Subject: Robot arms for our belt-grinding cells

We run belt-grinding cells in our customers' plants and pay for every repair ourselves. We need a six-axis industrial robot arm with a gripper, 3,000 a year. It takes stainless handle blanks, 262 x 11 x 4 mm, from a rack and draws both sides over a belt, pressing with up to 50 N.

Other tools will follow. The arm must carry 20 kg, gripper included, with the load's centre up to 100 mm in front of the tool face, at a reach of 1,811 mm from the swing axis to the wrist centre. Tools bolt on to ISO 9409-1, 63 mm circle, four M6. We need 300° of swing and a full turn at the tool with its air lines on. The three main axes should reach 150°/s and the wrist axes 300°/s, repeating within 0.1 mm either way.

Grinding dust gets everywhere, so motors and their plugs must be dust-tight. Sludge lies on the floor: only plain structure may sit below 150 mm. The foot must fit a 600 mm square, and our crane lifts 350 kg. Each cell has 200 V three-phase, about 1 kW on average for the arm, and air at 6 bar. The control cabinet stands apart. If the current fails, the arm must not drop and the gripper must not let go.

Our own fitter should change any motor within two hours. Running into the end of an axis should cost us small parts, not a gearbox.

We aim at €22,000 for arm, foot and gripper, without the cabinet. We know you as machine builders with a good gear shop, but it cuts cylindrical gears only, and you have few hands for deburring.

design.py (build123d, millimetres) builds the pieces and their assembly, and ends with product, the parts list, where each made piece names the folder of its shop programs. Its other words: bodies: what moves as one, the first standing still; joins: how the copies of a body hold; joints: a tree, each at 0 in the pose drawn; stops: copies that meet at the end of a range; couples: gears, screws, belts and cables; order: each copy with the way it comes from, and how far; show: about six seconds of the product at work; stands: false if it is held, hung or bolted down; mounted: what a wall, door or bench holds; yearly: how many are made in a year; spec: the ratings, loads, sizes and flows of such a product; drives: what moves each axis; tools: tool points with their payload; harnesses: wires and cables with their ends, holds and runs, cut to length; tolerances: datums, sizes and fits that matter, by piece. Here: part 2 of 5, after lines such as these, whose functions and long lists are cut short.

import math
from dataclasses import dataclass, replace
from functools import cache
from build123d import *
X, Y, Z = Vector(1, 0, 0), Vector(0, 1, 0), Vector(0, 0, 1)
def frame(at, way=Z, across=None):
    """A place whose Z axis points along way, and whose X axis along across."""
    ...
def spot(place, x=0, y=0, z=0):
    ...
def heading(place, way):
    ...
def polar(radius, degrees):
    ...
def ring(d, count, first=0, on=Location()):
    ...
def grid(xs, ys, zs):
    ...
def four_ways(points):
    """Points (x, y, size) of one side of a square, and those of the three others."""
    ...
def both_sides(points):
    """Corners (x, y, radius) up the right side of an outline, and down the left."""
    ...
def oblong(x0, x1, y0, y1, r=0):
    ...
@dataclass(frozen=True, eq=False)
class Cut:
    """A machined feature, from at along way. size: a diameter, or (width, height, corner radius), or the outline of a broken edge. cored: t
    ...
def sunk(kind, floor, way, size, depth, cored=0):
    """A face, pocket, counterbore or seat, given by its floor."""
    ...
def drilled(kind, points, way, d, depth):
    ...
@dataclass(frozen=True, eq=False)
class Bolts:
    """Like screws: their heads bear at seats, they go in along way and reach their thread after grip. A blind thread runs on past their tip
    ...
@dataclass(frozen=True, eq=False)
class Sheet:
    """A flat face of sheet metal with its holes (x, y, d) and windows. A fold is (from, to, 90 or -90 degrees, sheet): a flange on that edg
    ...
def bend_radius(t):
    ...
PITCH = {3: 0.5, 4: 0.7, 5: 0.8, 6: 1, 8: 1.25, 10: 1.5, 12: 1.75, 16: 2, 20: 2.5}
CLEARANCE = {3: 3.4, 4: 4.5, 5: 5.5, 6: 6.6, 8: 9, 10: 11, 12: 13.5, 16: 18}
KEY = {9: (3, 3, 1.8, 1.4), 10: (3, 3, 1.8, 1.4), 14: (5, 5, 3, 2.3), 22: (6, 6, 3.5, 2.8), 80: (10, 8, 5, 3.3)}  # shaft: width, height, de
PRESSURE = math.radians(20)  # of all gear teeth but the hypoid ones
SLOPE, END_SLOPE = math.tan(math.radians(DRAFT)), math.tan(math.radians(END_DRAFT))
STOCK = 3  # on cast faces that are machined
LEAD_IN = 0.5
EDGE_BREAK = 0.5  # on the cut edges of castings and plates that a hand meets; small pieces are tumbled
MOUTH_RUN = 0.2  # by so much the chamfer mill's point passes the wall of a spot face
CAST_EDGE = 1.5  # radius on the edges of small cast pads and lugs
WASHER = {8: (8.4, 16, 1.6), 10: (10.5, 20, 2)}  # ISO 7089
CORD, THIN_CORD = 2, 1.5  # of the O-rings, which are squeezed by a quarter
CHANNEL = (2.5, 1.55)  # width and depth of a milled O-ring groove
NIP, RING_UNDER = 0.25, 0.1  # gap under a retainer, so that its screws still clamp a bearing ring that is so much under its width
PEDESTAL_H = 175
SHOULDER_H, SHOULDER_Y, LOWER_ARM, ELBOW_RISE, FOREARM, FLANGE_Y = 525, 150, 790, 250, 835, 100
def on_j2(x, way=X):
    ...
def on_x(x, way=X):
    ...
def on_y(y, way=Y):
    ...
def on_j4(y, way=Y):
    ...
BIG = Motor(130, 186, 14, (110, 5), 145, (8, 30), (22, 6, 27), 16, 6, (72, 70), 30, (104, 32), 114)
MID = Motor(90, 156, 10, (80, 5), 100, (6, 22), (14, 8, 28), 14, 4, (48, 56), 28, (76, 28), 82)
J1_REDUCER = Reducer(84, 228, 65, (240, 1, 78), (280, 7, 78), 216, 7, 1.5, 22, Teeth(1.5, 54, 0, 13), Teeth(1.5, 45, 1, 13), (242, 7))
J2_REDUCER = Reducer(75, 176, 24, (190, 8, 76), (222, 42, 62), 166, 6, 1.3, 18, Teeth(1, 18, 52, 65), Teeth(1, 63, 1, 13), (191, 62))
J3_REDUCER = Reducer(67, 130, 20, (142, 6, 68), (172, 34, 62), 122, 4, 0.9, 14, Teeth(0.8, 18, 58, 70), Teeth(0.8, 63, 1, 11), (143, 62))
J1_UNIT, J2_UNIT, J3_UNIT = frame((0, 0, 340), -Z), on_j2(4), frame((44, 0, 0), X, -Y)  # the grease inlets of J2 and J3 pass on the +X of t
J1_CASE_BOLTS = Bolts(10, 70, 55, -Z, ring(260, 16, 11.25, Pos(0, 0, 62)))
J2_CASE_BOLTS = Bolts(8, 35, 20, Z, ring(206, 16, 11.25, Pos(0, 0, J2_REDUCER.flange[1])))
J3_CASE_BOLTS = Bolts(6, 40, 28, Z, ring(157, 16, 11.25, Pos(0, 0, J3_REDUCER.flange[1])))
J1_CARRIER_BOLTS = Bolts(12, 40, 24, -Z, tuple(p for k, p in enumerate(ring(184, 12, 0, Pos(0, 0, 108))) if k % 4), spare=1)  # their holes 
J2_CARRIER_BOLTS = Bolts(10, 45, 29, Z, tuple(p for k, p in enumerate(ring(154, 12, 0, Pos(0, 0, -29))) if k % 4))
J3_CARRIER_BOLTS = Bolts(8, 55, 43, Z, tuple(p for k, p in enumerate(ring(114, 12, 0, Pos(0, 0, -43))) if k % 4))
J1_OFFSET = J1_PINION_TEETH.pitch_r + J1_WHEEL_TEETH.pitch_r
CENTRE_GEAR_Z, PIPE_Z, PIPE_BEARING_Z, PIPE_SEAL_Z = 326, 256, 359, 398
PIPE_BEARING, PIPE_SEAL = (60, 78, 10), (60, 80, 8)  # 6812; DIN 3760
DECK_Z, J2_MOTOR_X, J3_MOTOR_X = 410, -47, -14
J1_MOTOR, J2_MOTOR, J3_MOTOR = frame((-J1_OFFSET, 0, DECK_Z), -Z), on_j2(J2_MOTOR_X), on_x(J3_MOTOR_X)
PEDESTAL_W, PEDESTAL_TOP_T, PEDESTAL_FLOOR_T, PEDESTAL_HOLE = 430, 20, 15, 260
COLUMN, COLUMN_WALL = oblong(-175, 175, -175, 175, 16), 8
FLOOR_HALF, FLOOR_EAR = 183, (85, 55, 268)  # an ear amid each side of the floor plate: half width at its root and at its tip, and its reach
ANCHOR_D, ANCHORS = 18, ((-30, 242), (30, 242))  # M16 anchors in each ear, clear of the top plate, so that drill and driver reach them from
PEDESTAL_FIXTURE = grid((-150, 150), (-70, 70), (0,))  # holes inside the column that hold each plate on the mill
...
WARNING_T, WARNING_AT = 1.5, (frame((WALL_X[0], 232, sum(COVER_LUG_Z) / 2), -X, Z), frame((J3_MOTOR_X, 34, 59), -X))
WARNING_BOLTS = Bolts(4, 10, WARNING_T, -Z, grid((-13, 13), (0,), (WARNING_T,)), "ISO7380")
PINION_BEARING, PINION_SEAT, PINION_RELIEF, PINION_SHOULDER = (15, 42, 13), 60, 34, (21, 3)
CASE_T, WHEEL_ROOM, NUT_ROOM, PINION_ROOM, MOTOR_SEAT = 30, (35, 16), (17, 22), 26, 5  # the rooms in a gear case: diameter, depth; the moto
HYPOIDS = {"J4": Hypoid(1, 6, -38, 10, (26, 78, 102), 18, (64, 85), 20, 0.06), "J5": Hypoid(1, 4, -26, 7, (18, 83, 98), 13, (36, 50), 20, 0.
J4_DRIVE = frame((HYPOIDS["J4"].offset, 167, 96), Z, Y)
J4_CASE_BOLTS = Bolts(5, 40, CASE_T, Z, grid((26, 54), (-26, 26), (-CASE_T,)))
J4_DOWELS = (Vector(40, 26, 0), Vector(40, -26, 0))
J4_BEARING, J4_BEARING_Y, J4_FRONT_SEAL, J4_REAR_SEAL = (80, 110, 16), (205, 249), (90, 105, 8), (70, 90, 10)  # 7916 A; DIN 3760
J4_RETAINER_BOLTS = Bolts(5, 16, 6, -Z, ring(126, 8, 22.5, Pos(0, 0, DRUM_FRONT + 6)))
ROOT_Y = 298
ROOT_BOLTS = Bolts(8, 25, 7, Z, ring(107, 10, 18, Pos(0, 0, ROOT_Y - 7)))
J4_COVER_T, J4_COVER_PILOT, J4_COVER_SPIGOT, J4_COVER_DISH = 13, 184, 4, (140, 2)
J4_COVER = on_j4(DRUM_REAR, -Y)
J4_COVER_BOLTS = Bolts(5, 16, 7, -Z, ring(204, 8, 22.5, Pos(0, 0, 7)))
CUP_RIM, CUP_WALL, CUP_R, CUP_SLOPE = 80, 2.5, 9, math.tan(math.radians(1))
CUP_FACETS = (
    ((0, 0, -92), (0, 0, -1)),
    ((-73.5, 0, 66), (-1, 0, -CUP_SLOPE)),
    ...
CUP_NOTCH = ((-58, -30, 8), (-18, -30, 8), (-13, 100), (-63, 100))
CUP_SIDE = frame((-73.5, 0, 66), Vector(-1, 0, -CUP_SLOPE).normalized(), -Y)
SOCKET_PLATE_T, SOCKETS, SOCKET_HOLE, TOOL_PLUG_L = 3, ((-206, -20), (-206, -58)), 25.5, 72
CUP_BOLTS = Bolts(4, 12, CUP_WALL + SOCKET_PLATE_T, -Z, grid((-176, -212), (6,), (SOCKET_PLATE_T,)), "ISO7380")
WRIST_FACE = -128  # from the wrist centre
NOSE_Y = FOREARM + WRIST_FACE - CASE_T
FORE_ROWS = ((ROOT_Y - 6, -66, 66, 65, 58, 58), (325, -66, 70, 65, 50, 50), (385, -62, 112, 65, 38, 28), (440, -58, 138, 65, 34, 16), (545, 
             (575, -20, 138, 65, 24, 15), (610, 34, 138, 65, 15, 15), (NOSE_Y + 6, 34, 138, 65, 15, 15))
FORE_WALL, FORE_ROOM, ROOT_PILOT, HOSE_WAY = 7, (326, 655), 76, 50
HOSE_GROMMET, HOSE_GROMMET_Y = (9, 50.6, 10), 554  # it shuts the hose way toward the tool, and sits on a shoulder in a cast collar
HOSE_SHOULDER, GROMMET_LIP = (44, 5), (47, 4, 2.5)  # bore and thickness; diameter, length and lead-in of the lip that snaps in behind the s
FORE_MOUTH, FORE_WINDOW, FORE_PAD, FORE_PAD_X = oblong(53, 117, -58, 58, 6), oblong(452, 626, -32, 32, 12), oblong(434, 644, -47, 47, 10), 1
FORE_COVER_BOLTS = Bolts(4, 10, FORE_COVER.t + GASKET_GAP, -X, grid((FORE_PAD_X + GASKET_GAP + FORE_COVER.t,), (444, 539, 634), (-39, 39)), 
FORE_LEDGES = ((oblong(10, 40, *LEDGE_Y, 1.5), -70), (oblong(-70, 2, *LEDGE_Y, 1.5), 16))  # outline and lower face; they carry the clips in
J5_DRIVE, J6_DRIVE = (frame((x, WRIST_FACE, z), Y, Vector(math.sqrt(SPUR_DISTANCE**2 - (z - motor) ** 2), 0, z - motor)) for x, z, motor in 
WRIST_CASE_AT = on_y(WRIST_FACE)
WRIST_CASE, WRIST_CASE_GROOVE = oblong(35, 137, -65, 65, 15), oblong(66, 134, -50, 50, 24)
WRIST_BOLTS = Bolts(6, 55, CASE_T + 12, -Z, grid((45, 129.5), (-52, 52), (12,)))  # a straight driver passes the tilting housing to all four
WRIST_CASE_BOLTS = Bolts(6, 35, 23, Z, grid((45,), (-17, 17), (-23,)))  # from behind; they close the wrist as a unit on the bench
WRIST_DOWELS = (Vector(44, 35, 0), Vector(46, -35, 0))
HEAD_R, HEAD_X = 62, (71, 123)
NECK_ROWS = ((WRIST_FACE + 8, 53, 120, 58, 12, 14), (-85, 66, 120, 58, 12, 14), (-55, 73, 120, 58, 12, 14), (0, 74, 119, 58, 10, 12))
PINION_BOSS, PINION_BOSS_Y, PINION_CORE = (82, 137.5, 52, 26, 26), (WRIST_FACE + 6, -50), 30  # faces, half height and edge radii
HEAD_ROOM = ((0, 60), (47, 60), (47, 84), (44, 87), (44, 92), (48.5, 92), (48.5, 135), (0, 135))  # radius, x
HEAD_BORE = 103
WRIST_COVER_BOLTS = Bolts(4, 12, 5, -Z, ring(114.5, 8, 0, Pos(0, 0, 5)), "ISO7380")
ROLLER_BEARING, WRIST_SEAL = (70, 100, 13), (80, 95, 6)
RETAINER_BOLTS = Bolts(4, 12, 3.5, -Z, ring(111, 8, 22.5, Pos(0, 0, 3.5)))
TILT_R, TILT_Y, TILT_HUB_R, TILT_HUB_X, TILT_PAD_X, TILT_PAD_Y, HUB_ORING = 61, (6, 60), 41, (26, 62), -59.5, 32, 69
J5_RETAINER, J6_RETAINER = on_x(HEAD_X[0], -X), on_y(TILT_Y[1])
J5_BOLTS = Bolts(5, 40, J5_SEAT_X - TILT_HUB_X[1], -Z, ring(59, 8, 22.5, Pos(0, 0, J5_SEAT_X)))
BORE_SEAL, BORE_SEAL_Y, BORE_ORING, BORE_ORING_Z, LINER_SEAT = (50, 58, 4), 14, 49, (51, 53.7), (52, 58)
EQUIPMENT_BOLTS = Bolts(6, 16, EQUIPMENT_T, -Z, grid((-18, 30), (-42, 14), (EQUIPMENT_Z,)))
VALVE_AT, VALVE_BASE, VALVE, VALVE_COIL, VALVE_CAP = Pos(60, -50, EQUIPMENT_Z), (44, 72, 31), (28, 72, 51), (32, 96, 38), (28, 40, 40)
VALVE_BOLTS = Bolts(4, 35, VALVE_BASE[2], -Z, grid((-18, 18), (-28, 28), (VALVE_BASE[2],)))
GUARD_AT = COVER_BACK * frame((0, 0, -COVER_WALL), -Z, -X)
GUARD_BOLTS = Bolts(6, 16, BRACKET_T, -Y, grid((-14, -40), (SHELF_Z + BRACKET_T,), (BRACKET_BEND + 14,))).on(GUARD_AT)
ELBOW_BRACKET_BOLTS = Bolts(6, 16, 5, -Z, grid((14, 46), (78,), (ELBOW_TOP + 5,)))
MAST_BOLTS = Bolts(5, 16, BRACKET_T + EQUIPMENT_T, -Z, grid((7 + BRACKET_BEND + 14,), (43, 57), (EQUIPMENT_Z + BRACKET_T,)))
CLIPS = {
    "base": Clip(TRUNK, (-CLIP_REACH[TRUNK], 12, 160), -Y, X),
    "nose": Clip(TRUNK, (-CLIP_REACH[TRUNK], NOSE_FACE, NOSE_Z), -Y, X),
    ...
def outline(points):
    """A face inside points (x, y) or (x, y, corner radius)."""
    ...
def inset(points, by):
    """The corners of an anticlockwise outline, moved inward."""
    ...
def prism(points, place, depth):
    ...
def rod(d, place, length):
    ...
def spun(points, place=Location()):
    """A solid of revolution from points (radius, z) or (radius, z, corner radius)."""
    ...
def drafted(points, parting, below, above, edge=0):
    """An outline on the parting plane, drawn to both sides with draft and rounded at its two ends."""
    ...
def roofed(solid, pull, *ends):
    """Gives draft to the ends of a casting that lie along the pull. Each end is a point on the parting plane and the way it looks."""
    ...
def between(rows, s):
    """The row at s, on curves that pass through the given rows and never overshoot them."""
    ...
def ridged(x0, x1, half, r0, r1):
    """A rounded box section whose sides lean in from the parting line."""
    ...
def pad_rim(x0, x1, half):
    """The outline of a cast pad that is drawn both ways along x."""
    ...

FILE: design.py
def limb(rows, along, wall=0, span=None, steps=20):
    """A link lofted through its rows; with wall, the room inside it."""
    start, end = span or (rows[0][0], rows[-1][0])
    sections = []
    for k in range(steps + 1):
        s, x0, x1, half, r0, r1 = between(rows, start + (end - start) * k / steps)
        ahead = between(rows, s + 1)
        left, right = wall * math.hypot(1, ahead[1] - x0), wall * math.hypot(1, ahead[2] - x1)
        sections.append(frame(along * s, along) * outline(ridged(x0 + left, x1 - right, half - wall, max(r0 - wall, 5), max(r1 - wall, 5))).outer_wire())
    return Solid.make_loft(sections)


def faceted(facets, radius, wall=0):
    """A body bounded by flat facets with rounded edges; with wall, the room inside it."""
    size = 1600
    solid = Solid.make_box(size, size, size, Plane((-size / 2, -size / 2, -size / 2)))
    for at, way in facets:
        solid = solid.split(Plane(Vector(at) - Vector(way).normalized() * wall, z_dir=way), Keep.BOTTOM)
    return solid.fillet(radius - wall, [e for e in solid.edges() if max(map(abs, e.center())) < size / 2 - 1])


def cutter(cut):
    """What a machined feature takes away."""
    place, d, h = frame(cut.at, cut.way), cut.size, cut.depth
    if cut.until:
        return cutter(replace(cut, until=None)).split(cut.until, Keep.BOTTOM)
    if cut.kind in ("face", "pocket"):
        return prism(oblong(-d[0] / 2, d[0] / 2, -d[1] / 2, d[1] / 2, *d[2:]), place, h)
    if cut.kind == "channel":
        if not isinstance(d, tuple):
            return spun(oblong((d - CHANNEL[0]) / 2, (d + CHANNEL[0]) / 2, 0, h), place)
        middle = oblong(-d[0] / 2, d[0] / 2, -d[1] / 2, d[1] / 2, d[2])
        return prism(inset(middle, -CHANNEL[0] / 2), place, h) - prism(inset(middle, CHANNEL[0] / 2), place, h)
    if cut.kind == "lead-in":
        if isinstance(d, tuple):
            mouth = oblong(-d[0] / 2, d[0] / 2, -d[1] / 2, d[1] / 2, d[2])
            return Solid.make_loft([place * Pos(0, 0, z) * outline(inset(mouth, z - LEAD_IN)).outer_wire() for z in (0, h)], ruled=True)
        return spun(((0, 0), (d / 2 + LEAD_IN, 0), (d / 2 + LEAD_IN - h, h), (0, h)), place)
    if cut.kind == "break":
        if isinstance(d, tuple):
            kept = Solid.make_loft([place * Pos(0, 0, z) * outline(inset(d, EDGE_BREAK - z)).outer_wire() for z in (0, h + EDGE_BREAK)], ruled=True)
            return prism(inset(d, EDGE_BREAK - h), place, h + EDGE_BREAK) - kept
        return spun(((d / 2 - EDGE_BREAK, 0), (d / 2 - EDGE_BREAK + h, 0), (d / 2 - EDGE_BREAK + h, h)), place)
    if cut.kind == "mouth":
        return spun(((0, 0), (d / 2 + h, 0), (d / 2 - MOUTH_RUN, h + MOUTH_RUN), (0, h + MOUTH_RUN)), place)
    if cut.kind == "seat":
        return spun(((0, 0), (d / 2 + LEAD_IN, 0), (d / 2, LEAD_IN), (d / 2, h), (0, h)), place)
    if cut.kind in ("tap", "ream"):
        r, deep = ((d - PITCH[d]) / 2, h + 2 * PITCH[d]) if cut.kind == "tap" else (d / 2 - 0.1, h + 1)
        return spun(((0, 0), (d / 2, 0), (d / 2, h), (r, h), (r, deep), (0, deep + r * math.tan(math.radians(20)))), place)
    return rod(d, place, h)


def machine(*groups):
    """Takes each group of machined features off the piece that is being built."""
    for cuts in groups:
        add([cutter(cut) for cut in cuts], mode=Mode.SUBTRACT)


def side_of(start, steps, edge, sign, sharp=()):
    """Points (radius, z) along the outside (sign 1) or the bore (-1) of a round piece. Corners that stand out are chamfered, except at grooves and on tooth tips."""
    points, far = [], -sign * 1000
    sizes = [far, *(d for d, _ in steps), far]
    groove = [False, *(sign * sizes[k] < min(sign * sizes[k - 1], sign * sizes[k + 1]) for k in range(1, len(sizes) - 1)), False]
    for k, (d, end) in enumerate(steps, 1):
        for other, z, way in ((k - 1, start, 1), (k + 1, end, -1)):
            c = min(edge, sign * (d - sizes[other]) / 4) if not groove[other] and d not in sharp else 0
            points += [(d / 2 - sign * c, z), (d / 2, z + way * c)][::way] if c > 0.1 else [(d / 2, z)]
        start = end
    return points


def turned(shape):
    outer = side_of(shape.start, shape.outside, shape.edge, 1, [t.tip for t in shape.teeth])
    inner = side_of(shape.start, shape.inside, min(shape.edge, LEAD_IN), -1, [d for d, _ in shape.inside if d < 8]) if shape.inside else [(0, shape.start), (0, outer[-1][1])]
    return spun(outer + inner[::-1])


def backlash(teeth):
    return 0.06 * teeth.module


def tooth_gap(teeth):
    """The outline of a gap on +X of an involute spur gear."""
    base, root, top = teeth.pitch_r * math.cos(PRESSURE), teeth.pitch_r - 1.25 * teeth.module, teeth.tip / 2 + 0.1

    def flank(r):
        roll = math.acos(min(base / r, 1))
        tooth = (math.pi * teeth.module / 2 - backlash(teeth)) / (2 * teeth.pitch_r) + math.tan(PRESSURE) - PRESSURE - math.tan(roll) + roll
        return Vector(*polar(r, 180 / teeth.count - math.degrees(tooth)), teeth.start)

    low = max(base, root + 0.1 * teeth.module)
    left = [flank(r) for r in (root, low, (low + top) / 2, top)]
    right = [Vector(p.X, -p.Y, p.Z) for p in left]
    crest = Vector(top + 1, 0, teeth.start)
    lines = ((right[0], left[0]), left[:2], right[:2], (left[3], crest), (crest, right[3]))
    return Wire([*(Edge.make_line(*line) for line in lines), Edge.make_three_point_arc(*left[1:]), Edge.make_three_point_arc(*right[1:])])


def tooth_gaps(teeth):
    """The gaps of a spur gear that has a tooth on +X."""
    gap = Solid.extrude(Face(tooth_gap(teeth)), Z * (teeth.end - teeth.start))
    return [Rot(0, 0, (k + 0.5) * 360 / teeth.count) * gap for k in range(teeth.count)]


def key_place(shaft, z):
    """Where a key lies in a shaft: on the floor of its keyway, on the side of +X."""
    return frame((shaft / 2 - KEY[shaft][2], 0, z), X, Z)


def round_piece(shape, *cuts):
    """A turned piece with its teeth, keyway and holes."""
    with BuildPart() as piece:
        add(turned(shape))
        for teeth in shape.teeth:
            add(tooth_gaps(teeth), mode=Mode.SUBTRACT)
        if shape.keyway:
            bore, start, end = shape.keyway
            width, _, _, depth = KEY[bore]
            add(prism(oblong(0, bore / 2 + depth, -width / 2, width / 2), Pos(0, 0, start), end - start), mode=Mode.SUBTRACT)
        machine(*cuts)
    return piece.part


def pierced(points, holes=(), windows=()):
    with BuildSketch() as flat:
        add(outline(points))
        for x, y, d in holes:
            with Locations((x, y)):
                Circle(d / 2, mode=Mode.SUBTRACT)
        for window in windows:
            add(outline(window), mode=Mode.SUBTRACT)
    return flat.sketch


def edge_place(start, end):
    """The place of a fold: X runs along the edge, Y away from the face."""
    return frame(start, Z, Vector(end) - Vector(start))


def sheet_piece(sheet, *cuts):
    """A piece of sheet metal with its flanges."""
    t, r = sheet.t, bend_radius(sheet.t)
    with BuildPart() as piece:
        extrude(pierced(sheet.outline, sheet.holes, sheet.windows), t)
        for start, end, angle, flange in sheet.folds:
            edge, centre = edge_place(start, end), t + r if angle > 0 else -r
            add(edge * Solid.revolve(Plane.XZ * outline(oblong(0, math.dist(start, end), 0, t)), 90, Axis((0, 0, centre), X * angle)))
            add(edge * Pos(0, abs(centre), centre) * Rot(angle, 0, 0) * sheet_piece(flange))
        machine(*cuts)
    return piece.part


def holes_for(bolts, place=Location()):
    """The clearance holes of a sheet that lies at place."""
    return tuple((p.X, p.Y, CLEARANCE[bolts.d]) for p in bolts.on(place.inverse()).seats)


def motor_bolts(motor):
    return Bolts(*motor.bolt, motor.flange, Z, ring(motor.bolt_circle, 4, 45, Pos(0, 0, -motor.flange)))


def seat(place, d, depth, cored=0, kind="seat"):
    """A bored seat whose mouth is at place."""
    return [Cut(kind, place.position, heading(place, Z), d, depth, cored)]


def broken_edge(place, rim, wall=None, reach=0):
    """The chamfer round a face at place, whose Z axis points into the metal. rim: a diameter, or an anticlockwise outline. Toward a wall, it runs out at reach from the middle."""
    until = Plane(place.position + wall.normalized() * reach, z_dir=wall) if wall else None
    return [Cut("break", place.position, heading(place, Z), rim, 2 * EDGE_BREAK, until=until)]


def sealed_seat(place, d, depth, cored, cord, gap=0):
    """A seat with a recess at its mouth, for an O-ring round the spigot of a cover that stands off by gap."""
    recess = round(0.75 * cord - gap, 2)
    return seat(place, round(d + 2.7 * cord, 1), recess, cored, "sink") + seat(place * Pos(0, 0, recess), d, depth - recess, cored)


def port(place, d, depth, face, reach=0):
    """A tapped hole under a spot face; with reach, it is drilled on into the room behind it."""
    at, way = place.position, heading(place, -Z)
    return [sunk("sink", at, way, face, 6), Cut("tap", at, way, d, depth), *([Cut("drill", at, way, d - PITCH[d], reach)] if reach else [])]


def mouths(places, d, *depths):
    """Chamfers round the spot faces of ports, which lie so deep under the highest point of the cast skin."""
    return [Cut("mouth", spot(place, z=deep), heading(place, -Z), d, min(0.7 * deep, 2 * EDGE_BREAK)) for place, deep in zip(places, depths)]


def pinion_seat(drive, axis, length):
    """The way in for a hypoid pinion's head, the room of its shoulder, and the bore for its two bearings."""
    way, room = math.ceil(HYPOIDS[axis].head[0]) + 1, PINION_SHOULDER[0] + 2
    return (seat(drive, way, length, kind="sink") + (seat(drive, room, PINION_SEAT + PINION_SHOULDER[1] + 2, way, "sink") if room > way else [])
            + seat(drive, PINION_RELIEF, PINION_SEAT + 1, way, "sink") + seat(drive, PINION_BEARING[1], PINION_SEAT, PINION_RELIEF))


def zero_mark(axis, radius, degrees):
    """A reamed hole that points at the Z axis of a place, in a surface at that radius."""
    out = Vector(*polar(1, degrees))
    return Cut("mark", spot(axis, *out * (radius + 1)), -heading(axis, out), *ZERO_MARK)


# Zero marks: across each joint two reamed holes stand in one line when it is at zero. They are read by eye after a flat battery, and take the two pins of the mastering gauge
ZERO_MARK = (4, 6)  # diameter, depth
ZERO_MARKS = {
    "base": [zero_mark(Pos(0, 0, 245), 149, 0)],
    "turret": [zero_mark(Pos(0, 0, 345), TURRET_R, 0), zero_mark(on_j2(-12), 102, 8)],
    "lower arm": [zero_mark(on_x(100), J2_HUB[0], 8), zero_mark(frame((118, 0, LOWER_ARM), X), J3_HUB[0], 180)],
    "elbow": [zero_mark(on_x(39), ELBOW_R - 1, 180), zero_mark(on_j4(190), DRUM_ROWS[0][1], 0)],
    "forearm": [zero_mark(on_y(312), 68, 0)],
    "wrist": [zero_mark(on_x(81), HEAD_R, 90)],
    "tilt": [zero_mark(on_x(55), TILT_HUB_R, 90), zero_mark(on_y(30), TILT_R, 270)],
    "tool": [zero_mark(Pos(0, 0, 78), WRIST_SEAL[0] / 2, 270)],
}


# ---------------------------------------------------------------- castings: the outside as cast, the cored rooms, and what is machined


@cache
def base_skin():
    half, pad = FOOT_W / 2, FOOT_W / 2 - FOOT_PAD
    with BuildPart() as base:
        add(drafted(oblong(3 - half, half - 3, 3 - half, half - 3, 24), Pos(0, 0, -STOCK), 0, FOOT_T + STOCK, 3))
        for turn in range(0, 360, 90):
            add(drafted(oblong(pad, half, pad, half, 22), Rot(0, 0, turn) * Pos(0, 0, -STOCK), 0, FOOT_PAD_H + STOCK, 3))
            fillet(base.edges(Select.NEW), 5)
        loft([Pos(0, 0, z) * outline(oblong(-w / 2, w / 2, -w / 2, w / 2, r)) for z, w, r in BASE_ROWS], ruled=True)
        fillet(base.edges(Select.NEW), 5)
        add(drafted(oblong(-117, 117, PANEL_Y - SLOPE * (PANEL_Z + STOCK), -60, 12), Pos(0, 0, -STOCK), 0, 240, 3))  # connector box
        add(drafted(STOP_RIB, Pos(0, 0, -STOCK), 0, BASE_H + 2 * STOCK))
    return base.part


@cache
def base_room():
    rows = [(z, w / 2 - BASE_WALL, r - BASE_WALL) for z, w, r in ((-10, *BASE_ROWS[0][1:]), BASE_ROWS[1], (BASE_CEILING, 298, 133))]
    with BuildPart() as room:
        loft([Pos(0, 0, z) * outline(oblong(-h, h, -h, h, r)) for z, h, r in rows], ruled=True)
        add(rod(BASE_HOLE, Pos(0, 0, BASE_CEILING - 1), 40))
        add(prism(inset(oblong(-PANEL_W / 2, PANEL_W / 2, -PANEL_H / 2, PANEL_H / 2, PANEL_RIM + 6), PANEL_RIM), PANEL * Pos(0, 0, -110), 125))
    return room.part


def base_top():
    """The outline of the face under the J1 reducer: the body, and the rib in front of it."""
    _, width, r = between(BASE_ROWS[1:], BASE_H)
    half, flat, rib = width / 2, width / 2 - r, inset(STOP_RIB, (BASE_H + STOCK) * SLOPE)[2]
    return both_sides(((half, -half, r), (half, flat + r * math.tan(math.radians(40)), r), (rib[0], flat + math.sqrt(r**2 - (rib[0] - flat) ** 2), 2), rib))


BASE_CUTS = (
    FOOT_BOLTS.holes(),
    [sunk("face", (0, -4, 0), Z, (408, 406), 7), sunk("face", (0, 18, BASE_H), -Z, (346, 344), STOCK + 1)],
    seat(frame((0, 0, BASE_H), -Z), J1_REDUCER.carrier, BASE_H - PIPE_Z, BASE_HOLE) + broken_edge(frame((0, 0, BASE_H), -Z), tuple((-x, -y, r) for x, y, r in base_top())),
    FOOT_BOLTS.sinks(4) + J1_CARRIER_BOLTS.on(J1_UNIT).sinks(4, 22) + [sunk("pocket", (0, 42, BASE_BRACKET_Z), Z, (76, 72, 20.5), 4)],
    J1_CARRIER_BOLTS.on(J1_UNIT).holes() + BASE_BRACKET_BOLTS.taps() + drilled("tap", [J1_STOP.position], -Z, STOP_STUD[0], STOP_TAP),
    PANEL_BOLTS.on(PANEL).taps(),
    drilled("drill", BASE_FIXTURE + CEILING_FIXTURE, -Z, FIXTURE_D, 33),
)


def stop_boss(stop):
    """It rises from the parting plane to just short of the lower arm's lug."""
    x = stop.position.X
    return spun(((0, -x), (STOP_BOSS_R + x * END_SLOPE, -x), (STOP_BOSS_R, STOCK), (0, STOCK)), stop)


def stop_seat(stop, depth, wall=None):
    return ([sunk("sink", stop.position, -X, 2 * STOP_BOSS_R + 1, depth)],
            drilled("tap", [stop.position], -X, STOP_STUD[0], STOP_TAP) + broken_edge(frame(stop.position, -X), 2 * STOP_BOSS_R, wall))


@cache
def turret_skin():
    parting = on_x(0)
    with BuildPart() as turret:
        add(roofed(spun(TURRET_PROFILE), X, ((0, 0, TURRET_PROFILE[0][1] + 0.3), -Z)))
        add(drafted(ARM_RELIEF, on_x(200), ARM_RELIEF_X - 200, 0), mode=Mode.SUBTRACT)
        add(drafted(DECK, parting, DECK_X, CAST_EDGE + 1, 8))  # under the J1 motor
        add(drafted(WALL, parting, *WALL_X, 4))
        add(spun(((0, 0), (J2_PAD_R, 0), (J2_PAD_R - J2_PAD_TAPER, J2_PAD_X + STOCK), (0, J2_PAD_X + STOCK)), on_j2(0)))
        add(drafted(J2_MOTOR_PAD, on_j2(0), J2_MOTOR_X - STOCK, 0))
        add(drafted(SHELF, parting, *SHELF_X, 4))
        add(drafted(oblong(DOG_SEAT_Y, -125, TURRET_Z - 4, 360, 4), parting, -DOG_SEAT_X, DOG_SEAT_X))  # seat of the stop dog
        add(stop_boss(J2_STOP))
        add(drafted(HORN, parting, WALL_X[0] + 1, WALL_X[1] - 2, 2))
        add(drafted(NOSE, parting, *NOSE_X, CAST_EDGE))
        for z in COVER_LUG_Z:
            add(drafted(oblong(226, COVER_FRONT + 1, z - 13, z + 13, 6), parting, COVER_LUG_X, CAST_EDGE + 1, CAST_EDGE))
    return turret.part


@cache
def turret_room():
    with BuildPart() as room:
        add(spun(GEAR_ROOM))
        add(rod(58, Pos(-J1_OFFSET, 0, 342), 85))  # round the J1 pinion
        add(rod(J2_CORE, on_j2(-50), 70))
    return room.part


def turret_sole():
    """The outline of the face on the J1 reducer: the round flange, and the seat of the stop dog behind it."""
    r, half, heel = TURRET_R - 0.1, DOG_SEAT_X - 0.1, -math.sqrt(TURRET_R**2 - DOG_SEAT_X**2)
    return both_sides(((half, DOG_SEAT_Y + DOG_SEAT_X * SLOPE, 0), (half, heel, 2), (TURRET_R, -TURRET_R * math.tan(math.radians(35)), r), (TURRET_R, TURRET_R, r)))


TURRET_CUTS = (
    [sunk("face", (0, -10, TURRET_Z), Z, (310, 330), 7)],
    [sunk("pocket", (-115, 0, DECK_Z), -Z, (160, 160, 25.5), 10), sunk("pocket", spot(DOG_AT, z=13), Z, (2 * DOG_FOOT[0] + DOG_PLAY, 40, 6.5), DOG_SINK)],
    [sunk("pocket", (J2_MOTOR_X, SHOULDER_Y, SHOULDER_H), X, (142, 142, 11), STOCK + 1), sunk("sink", (J2_PAD_X, SHOULDER_Y, SHOULDER_H), -X, 2 * J2_PAD_R + 4, STOCK + 1, J2_CORE)],
    [sunk("pocket", (-45, -141, SHELF_Z), -Z, (76, 86, 11), 7), sunk("pocket", (88, -136, SHELF_Z - 1), -Z, (44, 60, 11), 7), sunk("pocket", (sum(NOSE_X) / 2, NOSE_FACE, NOSE_Z), Y, (56, 44, 11), 5)],
    [sunk("pocket", spot(COVER_FACE, 11, z, -COVER_WALL), heading(COVER_FACE, -Z), (40, 50, 11), 8) for z in COVER_LUG_Z],
    seat(frame((0, 0, TURRET_Z)), J1_REDUCER.body[0], 8, 234) + seat(frame((0, 0, 388)), PIPE_SEAL[1], PIPE_SEAL_Z - 388, 66) + seat(J1_MOTOR, BIG.pilot[0], 6, 58)
    + seat(J2_MOTOR, BIG.pilot[0], 1, kind="lead-in") + seat(on_j2(J2_PAD_X, -X), J2_REDUCER.carrier, 4, J2_CORE),
    seat(on_j2(J2_PAD_X, -X), BIG.pilot[0], J2_PAD_X - J2_MOTOR_X + 1, J2_CORE, "sink"),  # the motor's pilot is bored through, in line with the reducer's seat
    J2_CARRIER_BOLTS.on(J2_UNIT).sinks(26),
    J1_CASE_BOLTS.on(J1_UNIT).taps() + J2_CARRIER_BOLTS.on(J2_UNIT).holes() + motor_bolts(BIG).on(J1_MOTOR).taps() + motor_bolts(BIG).on(J2_MOTOR).taps() + DOG_BOLTS.on(DOG_AT).taps()
    + GUARD_BOLTS.taps() + COVER_FACE_BOLTS.on(COVER_FACE).taps() + CLIPS["nose"].bolts.taps() + CLIPS["shelf"].bolts.taps() + WARNING_BOLTS.on(WARNING_AT[0]).taps(),
    *stop_seat(J2_STOP, 45, -Z - Y / 3), *zip(*(port(eye, 10, 20, 26) for eye in EYES)),
    *zip(port(TURRET_PLUGS[0], 8, 12, 18, 52), port(TURRET_PLUGS[1], 8, 12, 18, 48), port(TURRET_PLUGS[2], 8, 12, 18, 44)),
    broken_edge(Pos(0, 0, TURRET_Z), turret_sole()) + broken_edge(on_j2(J2_PAD_X, -X), 2 * (J2_PAD_R - J2_PAD_TAPER * J2_PAD_X / (J2_PAD_X + STOCK)))
    + broken_edge(J2_MOTOR, tuple(inset(J2_MOTOR_PAD, -J2_MOTOR_X * SLOPE))) + broken_edge(frame((0, NOSE_FACE, NOSE_Z), Y), pad_rim(*NOSE_X, NOSE_HALF)),
    mouths(EYES[1:], 26, 2) + mouths(TURRET_PLUGS, 18, 1, 2.8, 2.7),
    seat(Pos(0, DOG_SEAT_Y + LEAD_IN - 10, TURRET_Z + DOG_SINK), (58, 20, 3), 2 * LEAD_IN, kind="lead-in"),  # breaks the open end of the dog's slot
    drilled("mouth", TURRET_FIXTURE, -Z, FIXTURE_D, (FIXTURE_SINK - FIXTURE_D) / 2),
    drilled("drill", TURRET_FIXTURE, -Z, FIXTURE_D, 49),
)


def stop_lug(hub, lug, place):
    """An arc beside a hub of the lower arm, whose ends meet the stop pin."""
    radius, half, face = lug
    section = Plane.XZ * outline(((hub[0] - 4, face), (radius, face, 5), (radius + 6, hub[1] + 22), (hub[0] - 4, hub[1] + 22)))
    arc = roofed(place * Rot(0, 0, -half) * Solid.revolve(section, 2 * half, Axis.Z), Y, (spot(place, z=face + 0.5), -X))
    first, *_, last = arc.faces().sort_by(Axis.Y)
    return arc.fillet(CAST_EDGE, [edge for edge in first.edges() + last.edges() if edge.center().X < hub[1] + 20 and (edge.center() - place.position).cross(X).length > hub[0]])


def hub_edges(hub, lug, s):
    """The rim of a hub's joint face is broken up to its lug, and the lug along its bored side."""
    return (broken_edge(frame((hub[1], 0, s), X), 2 * hub[0], -Z if s else Z, polar(hub[0], lug[1] + 5)[0])
            + seat(frame((lug[2], 0, s), X), 2 * hub[0] + 9, 3.5, kind="lead-in"))


@cache
def lower_arm_skin():
    with BuildPart() as arm:
        add(limb(ARM_ROWS, Z))
        for hub, lug, place in ((J2_HUB, J2_LUG, frame((0, 0, 0), X, Z)), (J3_HUB, J3_LUG, frame((0, 0, LOWER_ARM), X, -Z))):
            radius, face, back, edge = hub
            add(roofed(spun(((0, face - 8), (radius, face - 8), (radius, back - 6, edge), (radius / 2, back, 200), (0, back + 4)), place), Y, (spot(place, z=face - 7), -X)))
            add(stop_lug(hub, lug, place))
        for s in ARM_PADS:  # for the cable clips and their cover
            add(drafted(oblong(150, ARM_PAD_X + 4, -ARM_PAD[0] / 2, ARM_PAD[0] / 2, 4), frame((0, 0, s), Y), -ARM_PAD[1] / 2, ARM_PAD[1] / 2, CAST_EDGE))
    return arm.part


@cache
def lower_arm_room():
    with BuildPart() as room:
        add(limb(ARM_ROWS, Z, ARM_WALL, ARM_ROOM, 14))
        for s in ARM_HOLES:
            add(rod(ARM_HOLE_D, frame((60, 0, s), X), 85))
        for (radius, face, back, _), s in ((J2_HUB, 0), (J3_HUB, LOWER_ARM)):
            add(spun(((0, face - 12), (radius - 23, face - 12), (radius - 25, back - 21, 12), (0, back - 13)), frame((0, 0, s), X)))
    return room.part


ARM_J2, ARM_J3 = on_x(J2_UNIT.position.X), Pos(0, 0, LOWER_ARM) * J3_UNIT
LOWER_ARM_CUTS = (
    [sunk("sink", (J2_HUB[1], 0, 0), X, 2 * J2_HUB[0] + 4, 36, 176), sunk("sink", (J3_HUB[1], 0, LOWER_ARM), X, 2 * J3_HUB[0] + 4, 20, 126)],
    [sunk("face", (J2_LUG[2] + 2, 0, J2_HUB[0] + 10), X, (130, 48), 2)],  # the flat on which it stands in its second set-up
    [sunk("face", (ARM_PAD_X, 0, s), -X, (ARM_PAD[1] + 4, ARM_PAD[0] + 4), 7) for s in ARM_PADS],
    seat(on_x(J2_HUB[1]), J2_REDUCER.body[0], 16, 176) + seat(frame((J3_HUB[1], 0, LOWER_ARM), X), J3_REDUCER.body[0], 8, 126),
    J2_CASE_BOLTS.on(ARM_J2).taps() + J3_CASE_BOLTS.on(ARM_J3).taps() + ARM_COVER_BOLTS.taps() + CLIPS["arm low"].bolts.taps() + CLIPS["arm high"].bolts.taps(),
    *zip(*(port(plug, 8, 12, 18, 20) for plug in ARM_PLUGS)),
    hub_edges(J2_HUB, J2_LUG, 0) + hub_edges(J3_HUB, J3_LUG, LOWER_ARM)
    + [cut for s in ARM_PADS for cut in broken_edge(frame((ARM_PAD_X, 0, s), -X), pad_rim(-ARM_PAD[1] / 2, ARM_PAD[1] / 2, ARM_PAD[0] / 2))],
    mouths(ARM_PLUGS, 18, 1.4, 1.2),
    drilled("drill", ARM_FIXTURE, -X, FIXTURE_D, 40),
)


def octagon(half, radius, ridge=0):
    """The section of the J4 housing; its top and bottom rise by ridge to the parting line."""
    c = half * math.tan(math.radians(22.5))
    side = [(c, -half, radius), (half, -c, radius), (half, c, radius), (c, half, radius), *([(0, half + ridge, 0)] if ridge else [])]
    return (*side, *((-x, -y, r) for x, y, r in side))


@cache
def elbow_casing_skin():
    parting = on_x(0)
    with BuildPart() as casing:
        drum = Solid.make_loft([on_j4(y) * outline(octagon(half, r, DRUM_RIDGE)).outer_wire() for y, half, r in DRUM_ROWS], ruled=True)
        add(roofed(drum, X, ((0, DRUM_REAR - 7, 0), -Y), ((0, DRUM_FRONT + 5, 0), Y)))
        add(drafted(ELBOW_NECK, parting, *ELBOW_NECK_X, 2))
        add(drafted(ELBOW_WEB, parting, 0, ELBOW_X - 3, 3))
        add(drafted(ELBOW_SHELF, parting, *ELBOW_SHELF_X, 2))
        add(drafted(ELBOW_D, parting, 0, ELBOW_X + STOCK))
        add(drafted(inset(ELBOW_D, J3_COVER_WALL), parting, J3_MOTOR_X - STOCK, 0))  # the J3 motor cover slips over this
        add(stop_boss(J3_STOP))
    return casing.part


@cache
def elbow_casing_room():
    with BuildPart() as room:
        add(spun(DRUM_ROOM, on_j4(0)))
        add(prism(NECK_ROOM, Pos(0, 0, 116), 66))
        add(rod(74, on_x(-25), 85))  # round the J3 pinion
    return room.part


ELBOW_CASING_CUTS = (
    [sunk("face", (0, DRUM_REAR, ELBOW_RISE), Y, (216, 216), 8), sunk("face", (0, DRUM_FRONT, ELBOW_RISE), -Y, (170, 170), 8), sunk("pocket", (J3_MOTOR_X, 0, 0), X, (154, 154, 11), STOCK + 1)],
    [sunk("pocket", (ELBOW_X, -4, -7), -X, (164, 164, 42), STOCK + 1)],
    [sunk("pocket", (-52, 175, J4_DRIVE.position.Z), Z, (100, 158, 25.5), 16)],
    seat(on_x(ELBOW_X, -X), J3_REDUCER.carrier, 3, 74) + seat(J3_MOTOR, MID.pilot[0], 1, kind="lead-in"),
    seat(on_x(ELBOW_X - 3, -X), MID.pilot[0], ELBOW_X - J3_MOTOR_X - 2, 74),  # the motor's pilot is bored through, in line with the reducer's seat
    *zip(sealed_seat(on_j4(DRUM_REAR), J4_COVER_PILOT, 5, 178, CORD), sealed_seat(on_j4(DRUM_FRONT, -Y), J4_BEARING[1], DRUM_FRONT - J4_BEARING_Y[0], 96, CORD, NIP)),
    [sunk("pocket", (-2, 20, ELBOW_TOP), -Z, (190, 182, 25.5), 7)],
    *([cut] for cut in pinion_seat(J4_DRIVE, "J4", 86)),
    J3_CARRIER_BOLTS.on(J3_UNIT * Pos(0, 0, WASHER[8][2])).sinks(18, 17) + drilled("sink", [(-38, 95, 80)], Z, 28, 27),
    J3_CARRIER_BOLTS.on(J3_UNIT).holes() + motor_bolts(MID).on(J3_MOTOR).taps() + J4_COVER_BOLTS.on(J4_COVER).taps() + J4_RETAINER_BOLTS.on(on_j4(0)).taps() + J4_CASE_BOLTS.on(J4_DRIVE).taps()
    + drilled("ream", [spot(J4_DRIVE, *p) for p in J4_DOWELS], Z, 6, 8) + EQUIPMENT_BOLTS.taps() + MAST_BOLTS.taps() + ELBOW_BRACKET_BOLTS.taps() + J3_COVER_BOLTS[0].taps() + J3_COVER_BOLTS[1].taps(10) + WARNING_BOLTS.on(WARNING_AT[1]).taps(),
    drilled("drill", [spot(VALVE_AT, *VALVE_BOLTS.seats[1]) - Z * VALVE_BOLTS.length], -Z, 5, 3),  # room for the tip of a valve screw
    *stop_seat(J3_STOP, 6), *zip(*(port(place, 8, 10, 16) for place in DRUM_TAPS)),
    *zip(port(ELBOW_PLUGS[0], 8, 12, 18, 42), port(ELBOW_PLUGS[1], 8, 12, 18, 18), port(ELBOW_PLUGS[2], 8, 12, 18, 18), port(SIGHT_GLASS, 16, 12, 30, 24)),
    broken_edge(on_x(ELBOW_X, -X), tuple(inset(ELBOW_D, ELBOW_X * SLOPE)), Y + Z, ELBOW_R) + broken_edge(on_j4(DRUM_REAR), octagon(*DRUM_ROWS[0][1:], DRUM_RIDGE))
    + broken_edge(frame((0, sum(ELBOW_SHELF_Y) / 2, ELBOW_TOP), -Z), pad_rim(*ELBOW_SHELF_X, (ELBOW_SHELF_Y[1] - ELBOW_SHELF_Y[0]) / 2), Y, 40)
    + broken_edge(Pos(0, (ELBOW_NECK[0][0] + ELBOW_NECK[1][0]) / 2, J4_DRIVE.position.Z), pad_rim(*ELBOW_NECK_X, (ELBOW_NECK[1][0] - ELBOW_NECK[0][0]) / 2 - 0.3), X - Y * 0.6, -45),
    mouths(DRUM_TAPS, 16, 1, 1) + mouths(ELBOW_PLUGS, 18, 1.5, 2.5, 2) + mouths([SIGHT_GLASS], 30, 1) + drilled("lead-in", [place.position for place in DRUM_TAPS], X, 8, 2 * LEAD_IN),
)


@cache
def forearm_skin():
    y0, y1, half = FORE_PAD[0][0], FORE_PAD[1][0], FORE_PAD[2][1]
    with BuildPart() as arm:
        add(roofed(limb(FORE_ROWS, Y, steps=26), Z, ((0, ROOT_Y - 5, 0), -Y), ((0, NOSE_Y + 5, 0), Y)))
        add(drafted(oblong(110, FORE_PAD_X + 4, y0, y1, 4), Location(), -half, half))  # rim of the window
    return arm.part


@cache
def forearm_room():
    with BuildPart() as room:
        add(limb(FORE_ROWS, Y, FORE_WALL, FORE_ROOM, 22))
        add([prism(ledge, Pos(0, 0, z), 54) for ledge, z in FORE_LEDGES], mode=Mode.SUBTRACT)
        add(rod(ROOT_PILOT - 2 * STOCK, on_y(ROOT_Y - 10), 50))
        add(rod(HOSE_WAY + 12, on_y(HOSE_GROMMET_Y - HOSE_SHOULDER[1]), 70), mode=Mode.SUBTRACT)
        add([rod(HOSE_SHOULDER[0], on_y(HOSE_GROMMET_Y - 10), 10), rod(HOSE_WAY, on_y(HOSE_GROMMET_Y), 66)])
        add(prism(FORE_MOUTH, on_y(FORE_ROOM[1] - 8), 40))
        add(prism(FORE_WINDOW, on_x(118), 30))
    return room.part

FORE_NOSE = Pos(0, FOREARM, 0) * WRIST_CASE_AT
FORE_ROOT_RIM, FORE_NOSE_RIM = (ridged(*between(FORE_ROWS, y)[1:]) for y in (ROOT_Y, NOSE_Y))
FORE_PAD_RIM = ridged(FORE_PAD[0][0], *FORE_PAD[2][:2], 0, 0)
FOREARM_CUTS = (
    [sunk("face", (0, ROOT_Y, 0), Y, (140, 140), 7), sunk("face", (86, NOSE_Y, 0), -Y, (112, 136), 6), sunk("face", (FORE_PAD_X, 539, 0), -X, (216, 100), 5)],
    seat(on_y(ROOT_Y), ROOT_PILOT, 6, ROOT_PILOT - 2 * STOCK),
    ROOT_BOLTS.on(on_y(0)).taps() + WRIST_BOLTS.on(FORE_NOSE).taps() + drilled("ream", [spot(FORE_NOSE, p.X, p.Y, -CASE_T) for p in WRIST_DOWELS], -Y, 6, 8)
    + FORE_COVER_BOLTS.taps(14),
    broken_edge(on_y(ROOT_Y), FORE_ROOT_RIM) + broken_edge(on_y(NOSE_Y, -Y), FORE_NOSE_RIM) + broken_edge(on_x(FORE_PAD_X, -X), FORE_PAD_RIM),
    CLIPS["fore leads"].bolts.taps() + CLIPS["fore hoses"].bolts.taps(),
)


@cache
def wrist_housing_skin():
    x0, x1, half, r = WRIST_CASE[0][0], *WRIST_CASE[2]
    with BuildPart() as housing:
        add(roofed(rod(2 * HEAD_R, on_x(HEAD_X[0] - 6), HEAD_X[1] - HEAD_X[0] + 12), Z, ((HEAD_X[0] - 4.5, 0, 0), -X), ((HEAD_X[1] + 4.5, 0, 0), X)))
        add(limb(NECK_ROWS, Y, steps=8))
        fillet(housing.edges(Select.NEW), 5)
        add(roofed(prism(ridged(x0 - 1, x1 + 2, half, r, r), on_y(WRIST_FACE - 6), 23), Z, ((0, WRIST_FACE - 5, 0), -Y), ((0, WRIST_FACE + 16, 0), Y)))
        add(roofed(prism(ridged(*PINION_BOSS), on_y(PINION_BOSS_Y[0]), PINION_BOSS_Y[1] - PINION_BOSS_Y[0] + 1), Z, ((0, PINION_BOSS_Y[1], 0), Y)))
    return housing.part


@cache
def wrist_housing_room():
    with BuildPart() as room:
        add(spun(HEAD_ROOM, on_x(0)))
        add([rod(PINION_CORE, drive * Pos(0, 0, -8), PINION_SEAT + 4) for drive in (J5_DRIVE, J6_DRIVE)])
    return room.part


WRIST_HOUSING_CUTS = (
    [sunk("face", (86, WRIST_FACE, 0), Y, (112, 136), 7), sunk("sink", (HEAD_X[0], 0, 0), X, 2 * HEAD_R + 2, 6, 90), sunk("sink", (HEAD_X[1], 0, 0), -X, 2 * HEAD_R + 2, 15, 90)],
    *zip(sealed_seat(on_x(HEAD_X[0]), ROLLER_BEARING[1], 16, 88, THIN_CORD, NIP - RING_UNDER / 2), sealed_seat(on_x(HEAD_X[1], -X), HEAD_BORE, 31, 88, THIN_CORD)),
    *zip(pinion_seat(J5_DRIVE, "J5", 94), pinion_seat(J6_DRIVE, "J6", 94)),
    WRIST_BOLTS.on(WRIST_CASE_AT).sinks(6, 12.6),
    drilled("drill", [spot(WRIST_CASE_AT, p.X, p.Y) for p in WRIST_BOLTS.seats], Y, CLEARANCE[WRIST_BOLTS.d], 16) + WRIST_CASE_BOLTS.on(WRIST_CASE_AT).taps(16)
    + RETAINER_BOLTS.on(J5_RETAINER).taps() + WRIST_COVER_BOLTS.on(on_x(HEAD_X[1])).taps() + drilled("ream", [spot(WRIST_CASE_AT, *p) for p in WRIST_DOWELS], Y, 6, 9),
)


@cache
def tilting_housing_skin():
    with BuildPart() as housing:
        add(roofed(spun(((0, TILT_Y[0] - 2), (TILT_R, TILT_Y[0] + 4, 10), (TILT_R, TILT_Y[1] + 6), (0, TILT_Y[1] + 6)), on_y(0)), Z, ((0, TILT_Y[1] + 4.5, 0), Y)))
        add(roofed(spun(((0, TILT_HUB_X[0]), (TILT_HUB_R - 12, TILT_HUB_X[0] + 2, 6), (TILT_HUB_R, 44, 6), (TILT_HUB_R, TILT_HUB_X[1] + 5), (0, TILT_HUB_X[1] + 5)), on_x(0)), Z, ((TILT_HUB_X[1] + 4, 0, 0), X)))
        fillet(housing.edges(Select.NEW), 3)
    return housing.part


@cache
def tilting_housing_room():
    with BuildPart() as room:
        add(spun(((0, 0), (22, 0), (22, 16), (43, 16), (43, 70), (0, 70)), on_y(0)))
        add(rod(42, on_x(35), 35))
    return room.part


TILTING_HOUSING_CUTS = (
    [sunk("face", (0, TILT_Y[1], 0), -Y, (126, 126), 6), sunk("face", (TILT_HUB_X[1], 0, 0), -X, (86, 86), 5), sunk("pocket", (TILT_PAD_X, TILT_PAD_Y, 0), X, (22, 60, 10.5), 10)],
    seat(on_y(TILT_Y[1], -Y), 91, 46, 44, "sink"),
    *zip(sealed_seat(on_y(TILT_Y[1], -Y), ROLLER_BEARING[1], 16, 91, THIN_CORD, NIP - RING_UNDER / 2)),
    seat(on_y(BORE_SEAL_Y, -Y), BORE_SEAL[0] + 2, 12, 44, "sink"),
    seat(on_y(BORE_SEAL_Y, -Y), *BORE_SEAL[1:], 44) + seat(on_x(TILT_HUB_X[1], -X), 48, 30, 0) + seat(on_x(TILT_HUB_X[1], -X), HUB_ORING + CORD, CHANNEL[1], kind="channel"),
    RETAINER_BOLTS.on(J6_RETAINER).taps() + J5_BOLTS.on(on_x(0)).taps() + CLIPS["tilt hoses"].bolts.taps(),
)


def casting(skin, room, cuts, marks):
    with BuildPart() as piece:
        add(skin)
        add(room, mode=Mode.SUBTRACT)
        machine(*cuts, marks)
    return piece.part


def make_base():
    return casting(base_skin(), base_room(), BASE_CUTS, ZERO_MARKS["base"])


def make_turret():
    return casting(turret_skin(), turret_room(), TURRET_CUTS, ZERO_MARKS["turret"])


def make_lower_arm():
    return casting(lower_arm_skin(), lower_arm_room(), LOWER_ARM_CUTS, ZERO_MARKS["lower arm"])


def make_elbow_casing():
    return casting(elbow_casing_skin(), elbow_casing_room(), ELBOW_CASING_CUTS, ZERO_MARKS["elbow"])


def make_forearm():
    return casting(forearm_skin(), forearm_room(), FOREARM_CUTS, ZERO_MARKS["forearm"])


def make_wrist_housing():
    return casting(wrist_housing_skin(), wrist_housing_room(), WRIST_HOUSING_CUTS, ZERO_MARKS["wrist"])


def make_tilting_housing():
    return casting(tilting_housing_skin(), tilting_housing_room(), TILTING_HOUSING_CUTS, ZERO_MARKS["tilt"])


# ---------------------------------------------------------------- moulded covers; their side holes are drilled

SHOULDER_COVER_HOLES = COVER_BACK_BOLTS.on(COVER_BACK).holes() + COVER_FACE_BOLTS.on(COVER_FACE).holes()
J3_COVER_HOLES = [cut for bolts in J3_COVER_BOLTS for cut in bolts.holes(-1, J3_COVER_WALL + 1)]
CUP_HOLES = CUP_BOLTS.on(CUP_SIDE).holes(SOCKET_PLATE_T) + drilled("drill", [spot(CUP_SIDE, *at) for at in SOCKETS], heading(CUP_SIDE, -Z), SOCKET_HOLE, CUP_WALL)


def shoulder_form(wall=0):
    return faceted(SHOULDER_FACETS, COVER_R, wall).split(Plane(on_x(COVER_RIM + bool(wall))), Keep.BOTTOM)


def shoulder_notch():
    return prism(SHOULDER_NOTCH, Pos(0, 0, DECK_Z - 15), 30)


def j3_cover_form(wall=0):
    lean, length = math.tan(math.radians(J3_COVER_DRAFT)), -J3_COVER_X
    bevel = length - J3_COVER_BEVEL - 0.4 * wall
    rows = ((0.5 - bool(wall), wall), (bevel, wall + bevel * lean), (length - wall, 0.4 * wall + length * lean + J3_COVER_BEVEL))
    form = Solid.make_loft([on_x(-x) * outline(inset(ELBOW_D, by)).outer_wire() for x, by in rows], ruled=True)
    form = form.fillet(J3_COVER_R - wall, form.edges().filter_by(Plane.YZ).filter_by_position(Axis.X, J3_COVER_X - 1, -bevel + 1))
    return form - spun(J3_COVER_DIMPLE, on_x(J3_COVER_X + wall))


def j3_cover_notch():
    return prism(J3_COVER_NOTCH, on_y(ELBOW_R + 12, -Y), 20)


def cup_form(wall=0):
    return faceted(CUP_FACETS, CUP_R, wall).split(Plane.XY.offset(CUP_RIM + bool(wall)), Keep.BOTTOM)


def cup_notch():
    return prism(CUP_NOTCH, on_y(86, -Y), 24)


def moulding(form, wall, notch, holes):
    with BuildPart() as cover:
        add(form())
        add(form(wall), mode=Mode.SUBTRACT)
        add(notch, mode=Mode.SUBTRACT)
        machine(holes)
    return cover.part


def make_shoulder_cover():
    return moulding(shoulder_form, COVER_WALL, shoulder_notch(), SHOULDER_COVER_HOLES)


def make_j3_motor_cover():
    return moulding(j3_cover_form, J3_COVER_WALL, j3_cover_notch(), J3_COVER_HOLES)


def make_j4_motor_cover():
    return moulding(cup_form, CUP_WALL, cup_notch(), CUP_HOLES)


# ---------------------------------------------------------------- pedestal

PEDESTAL_TOP = Sheet(PEDESTAL_TOP_T, oblong(-PEDESTAL_W / 2, PEDESTAL_W / 2, -PEDESTAL_W / 2, PEDESTAL_W / 2, 8), ((0, 0, PEDESTAL_HOLE),))
FLOOR_SIDE = ((FLOOR_HALF, FLOOR_HALF, 24), (FLOOR_EAR[0], FLOOR_HALF, 10), (FLOOR_EAR[1], FLOOR_EAR[2], 16), (-FLOOR_EAR[1], FLOOR_EAR[2], 16), (-FLOOR_EAR[0], FLOOR_HALF, 10))
PEDESTAL_FLOOR = Sheet(PEDESTAL_FLOOR_T, four_ways(FLOOR_SIDE), ((0, 0, PEDESTAL_HOLE), *four_ways([(*at, ANCHOR_D) for at in ANCHORS])))
PEDESTAL_TOP_HOLES = FOOT_BOLTS.on(Pos(0, 0, PEDESTAL_TOP_T)).taps(PEDESTAL_TOP_T) + drilled("drill", PEDESTAL_FIXTURE, Z, FIXTURE_D, PEDESTAL_TOP_T)
PEDESTAL_FLOOR_HOLES = drilled("drill", PEDESTAL_FIXTURE, Z, FIXTURE_D, PEDESTAL_FLOOR_T)
COLUMN_H = PEDESTAL_H - PEDESTAL_TOP_T - PEDESTAL_FLOOR_T


def plate_edges(plate):
    """The chamfers on both faces of a pedestal plate, round its outline and its cut holes."""
    faces = (Location(), frame((0, 0, plate.t), -Z))
    return [cut for face in faces for cut in broken_edge(face, plate.outline) + [Cut("lead-in", spot(face, x, y), heading(face, Z), d, 2 * LEAD_IN) for x, y, d in plate.holes]]


def make_pedestal_top():
    return sheet_piece(PEDESTAL_TOP, PEDESTAL_TOP_HOLES, plate_edges(PEDESTAL_TOP))


def make_pedestal_floor():
    return sheet_piece(PEDESTAL_FLOOR, PEDESTAL_FLOOR_HOLES, plate_edges(PEDESTAL_FLOOR))


def make_pedestal_column():
    with BuildPart() as column:
        extrude(pierced(COLUMN, windows=(inset(COLUMN, COLUMN_WALL),)), COLUMN_H)
    return column.part


# ---------------------------------------------------------------- sheet metal


def about(at, size, r=0):
    return oblong(at[0] - size[0] / 2, at[0] + size[0] / 2, at[1] - size[1] / 2, at[1] + size[1] / 2, r)


def tab(t, width, length, holes=(), folds=()):
    r = 0 if folds else 4
    return Sheet(t, ((0, 0), (width, 0), (width, length, r), (0, length, r)), holes, folds=folds)


STANDOFFS = [frame((p.X, p.Y, PANEL_T), -Z) for p in BATTERY_BOARD_BOLTS.on(BATTERY_BOARD_AT).seats]
EARTH_BOLT = Bolts(5, 16, 0, -Z, (Vector(*EARTH_AT, PANEL_T),))
CONNECTOR_PLATE = Sheet(PANEL_T, about((0, 0), (PANEL_W, PANEL_H), 8), (*holes_for(PANEL_BOLTS), (*AIR_INLET_AT, 14.5)),
                        (*(about(at, INLET_CUTOUT, 2) for at in INLETS), about(BATTERY_AT, (BATTERY_W + 1, BATTERY_W + 1), 8)))
CONNECTOR_PLATE_HOLES = ([cut for at in INLETS for cut in INLET_BOLTS.on(Pos(*at)).taps(PANEL_T)] + BATTERY_BOLTS.on(Pos(*BATTERY_AT)).taps(PANEL_T) + EARTH_BOLT.taps(PANEL_T)
                         + drilled("drill", [place.position for place in STANDOFFS], -Z, 4.2, PANEL_T))
BASE_BRACKET_AT, BASE_FOLD = frame((0, 0, BASE_BRACKET_Z), -Z), -12 - BRACKET_BEND
BASE_BRACKET = Sheet(BRACKET_T, ((-26, -74, 8), (26, -74, 8), (26, BASE_FOLD), (-26, BASE_FOLD)), holes_for(BASE_BRACKET_BOLTS, BASE_BRACKET_AT),
                     folds=(((-26, BASE_FOLD), (26, BASE_FOLD), 90, tab(BRACKET_T, 52, 74)),))
BASE_BRACKET_HOLES = CLIPS["base"].bolts.on(BASE_BRACKET_AT.inverse()).taps(BRACKET_T)
GUARD_ROOT = SHELF_Z + BRACKET_BEND
GUARD = Sheet(BRACKET_T, ((-3, GUARD_ROOT), (-3, 430, 3), (18, 430, 4), (18, 678, 4), (1, 678, 4), (1, 622, 4), (-66, 622, 8), (-78, 604), (-78, 445), (-52, 445, 5), (-52, GUARD_ROOT)),
              folds=(((-3, GUARD_ROOT), (-52, GUARD_ROOT), 90, tab(BRACKET_T, 49, 24, ((11, 14, CLEARANCE[6]), (37, 14, CLEARANCE[6])))), ((-78, 445), (-78, 604), 90, tab(BRACKET_T, 159, 20))))
GUARD_SCREWS, GUARD_TAPS = Bolts(8, 8, 0, Z, grid((-20, -64), (474,), (0,))), grid((-12, -35), (576,), (0,))  # for the clamps of a user's tool lines
GUARD_HOLES = ([cut for bolts in (COVER_BACK_BOLTS.on(COVER_BACK), CLIPS["guard"].bolts) for cut in bolts.on(GUARD_AT.inverse()).taps(BRACKET_T)]
               + GUARD_SCREWS.taps(BRACKET_T) + drilled("tap through", GUARD_TAPS, Z, 5, BRACKET_T))
ARM_COVER_FROM, ARM_COVER_L, ARM_COVER_H, ARM_COVER_HALF = ARM_PADS[1] - 30, ARM_PADS[2] - ARM_PADS[1] + 60, 25.5, 17.5
ARM_COVER_AT = frame((ARM_PAD_X + ARM_COVER_H, 0, ARM_COVER_FROM), -X, Z)
ARM_COVER_FOOT = tab(ARM_COVER_T, ARM_COVER_L, 16.5, tuple((x, 8.5, CLEARANCE[6]) for x in (30, ARM_COVER_L - 30)))
ARM_COVER_SIDE = tab(ARM_COVER_T, ARM_COVER_L, ARM_COVER_H - 4 * ARM_COVER_T, folds=(((0, ARM_COVER_H - 4 * ARM_COVER_T), (ARM_COVER_L, ARM_COVER_H - 4 * ARM_COVER_T), -90, ARM_COVER_FOOT),))
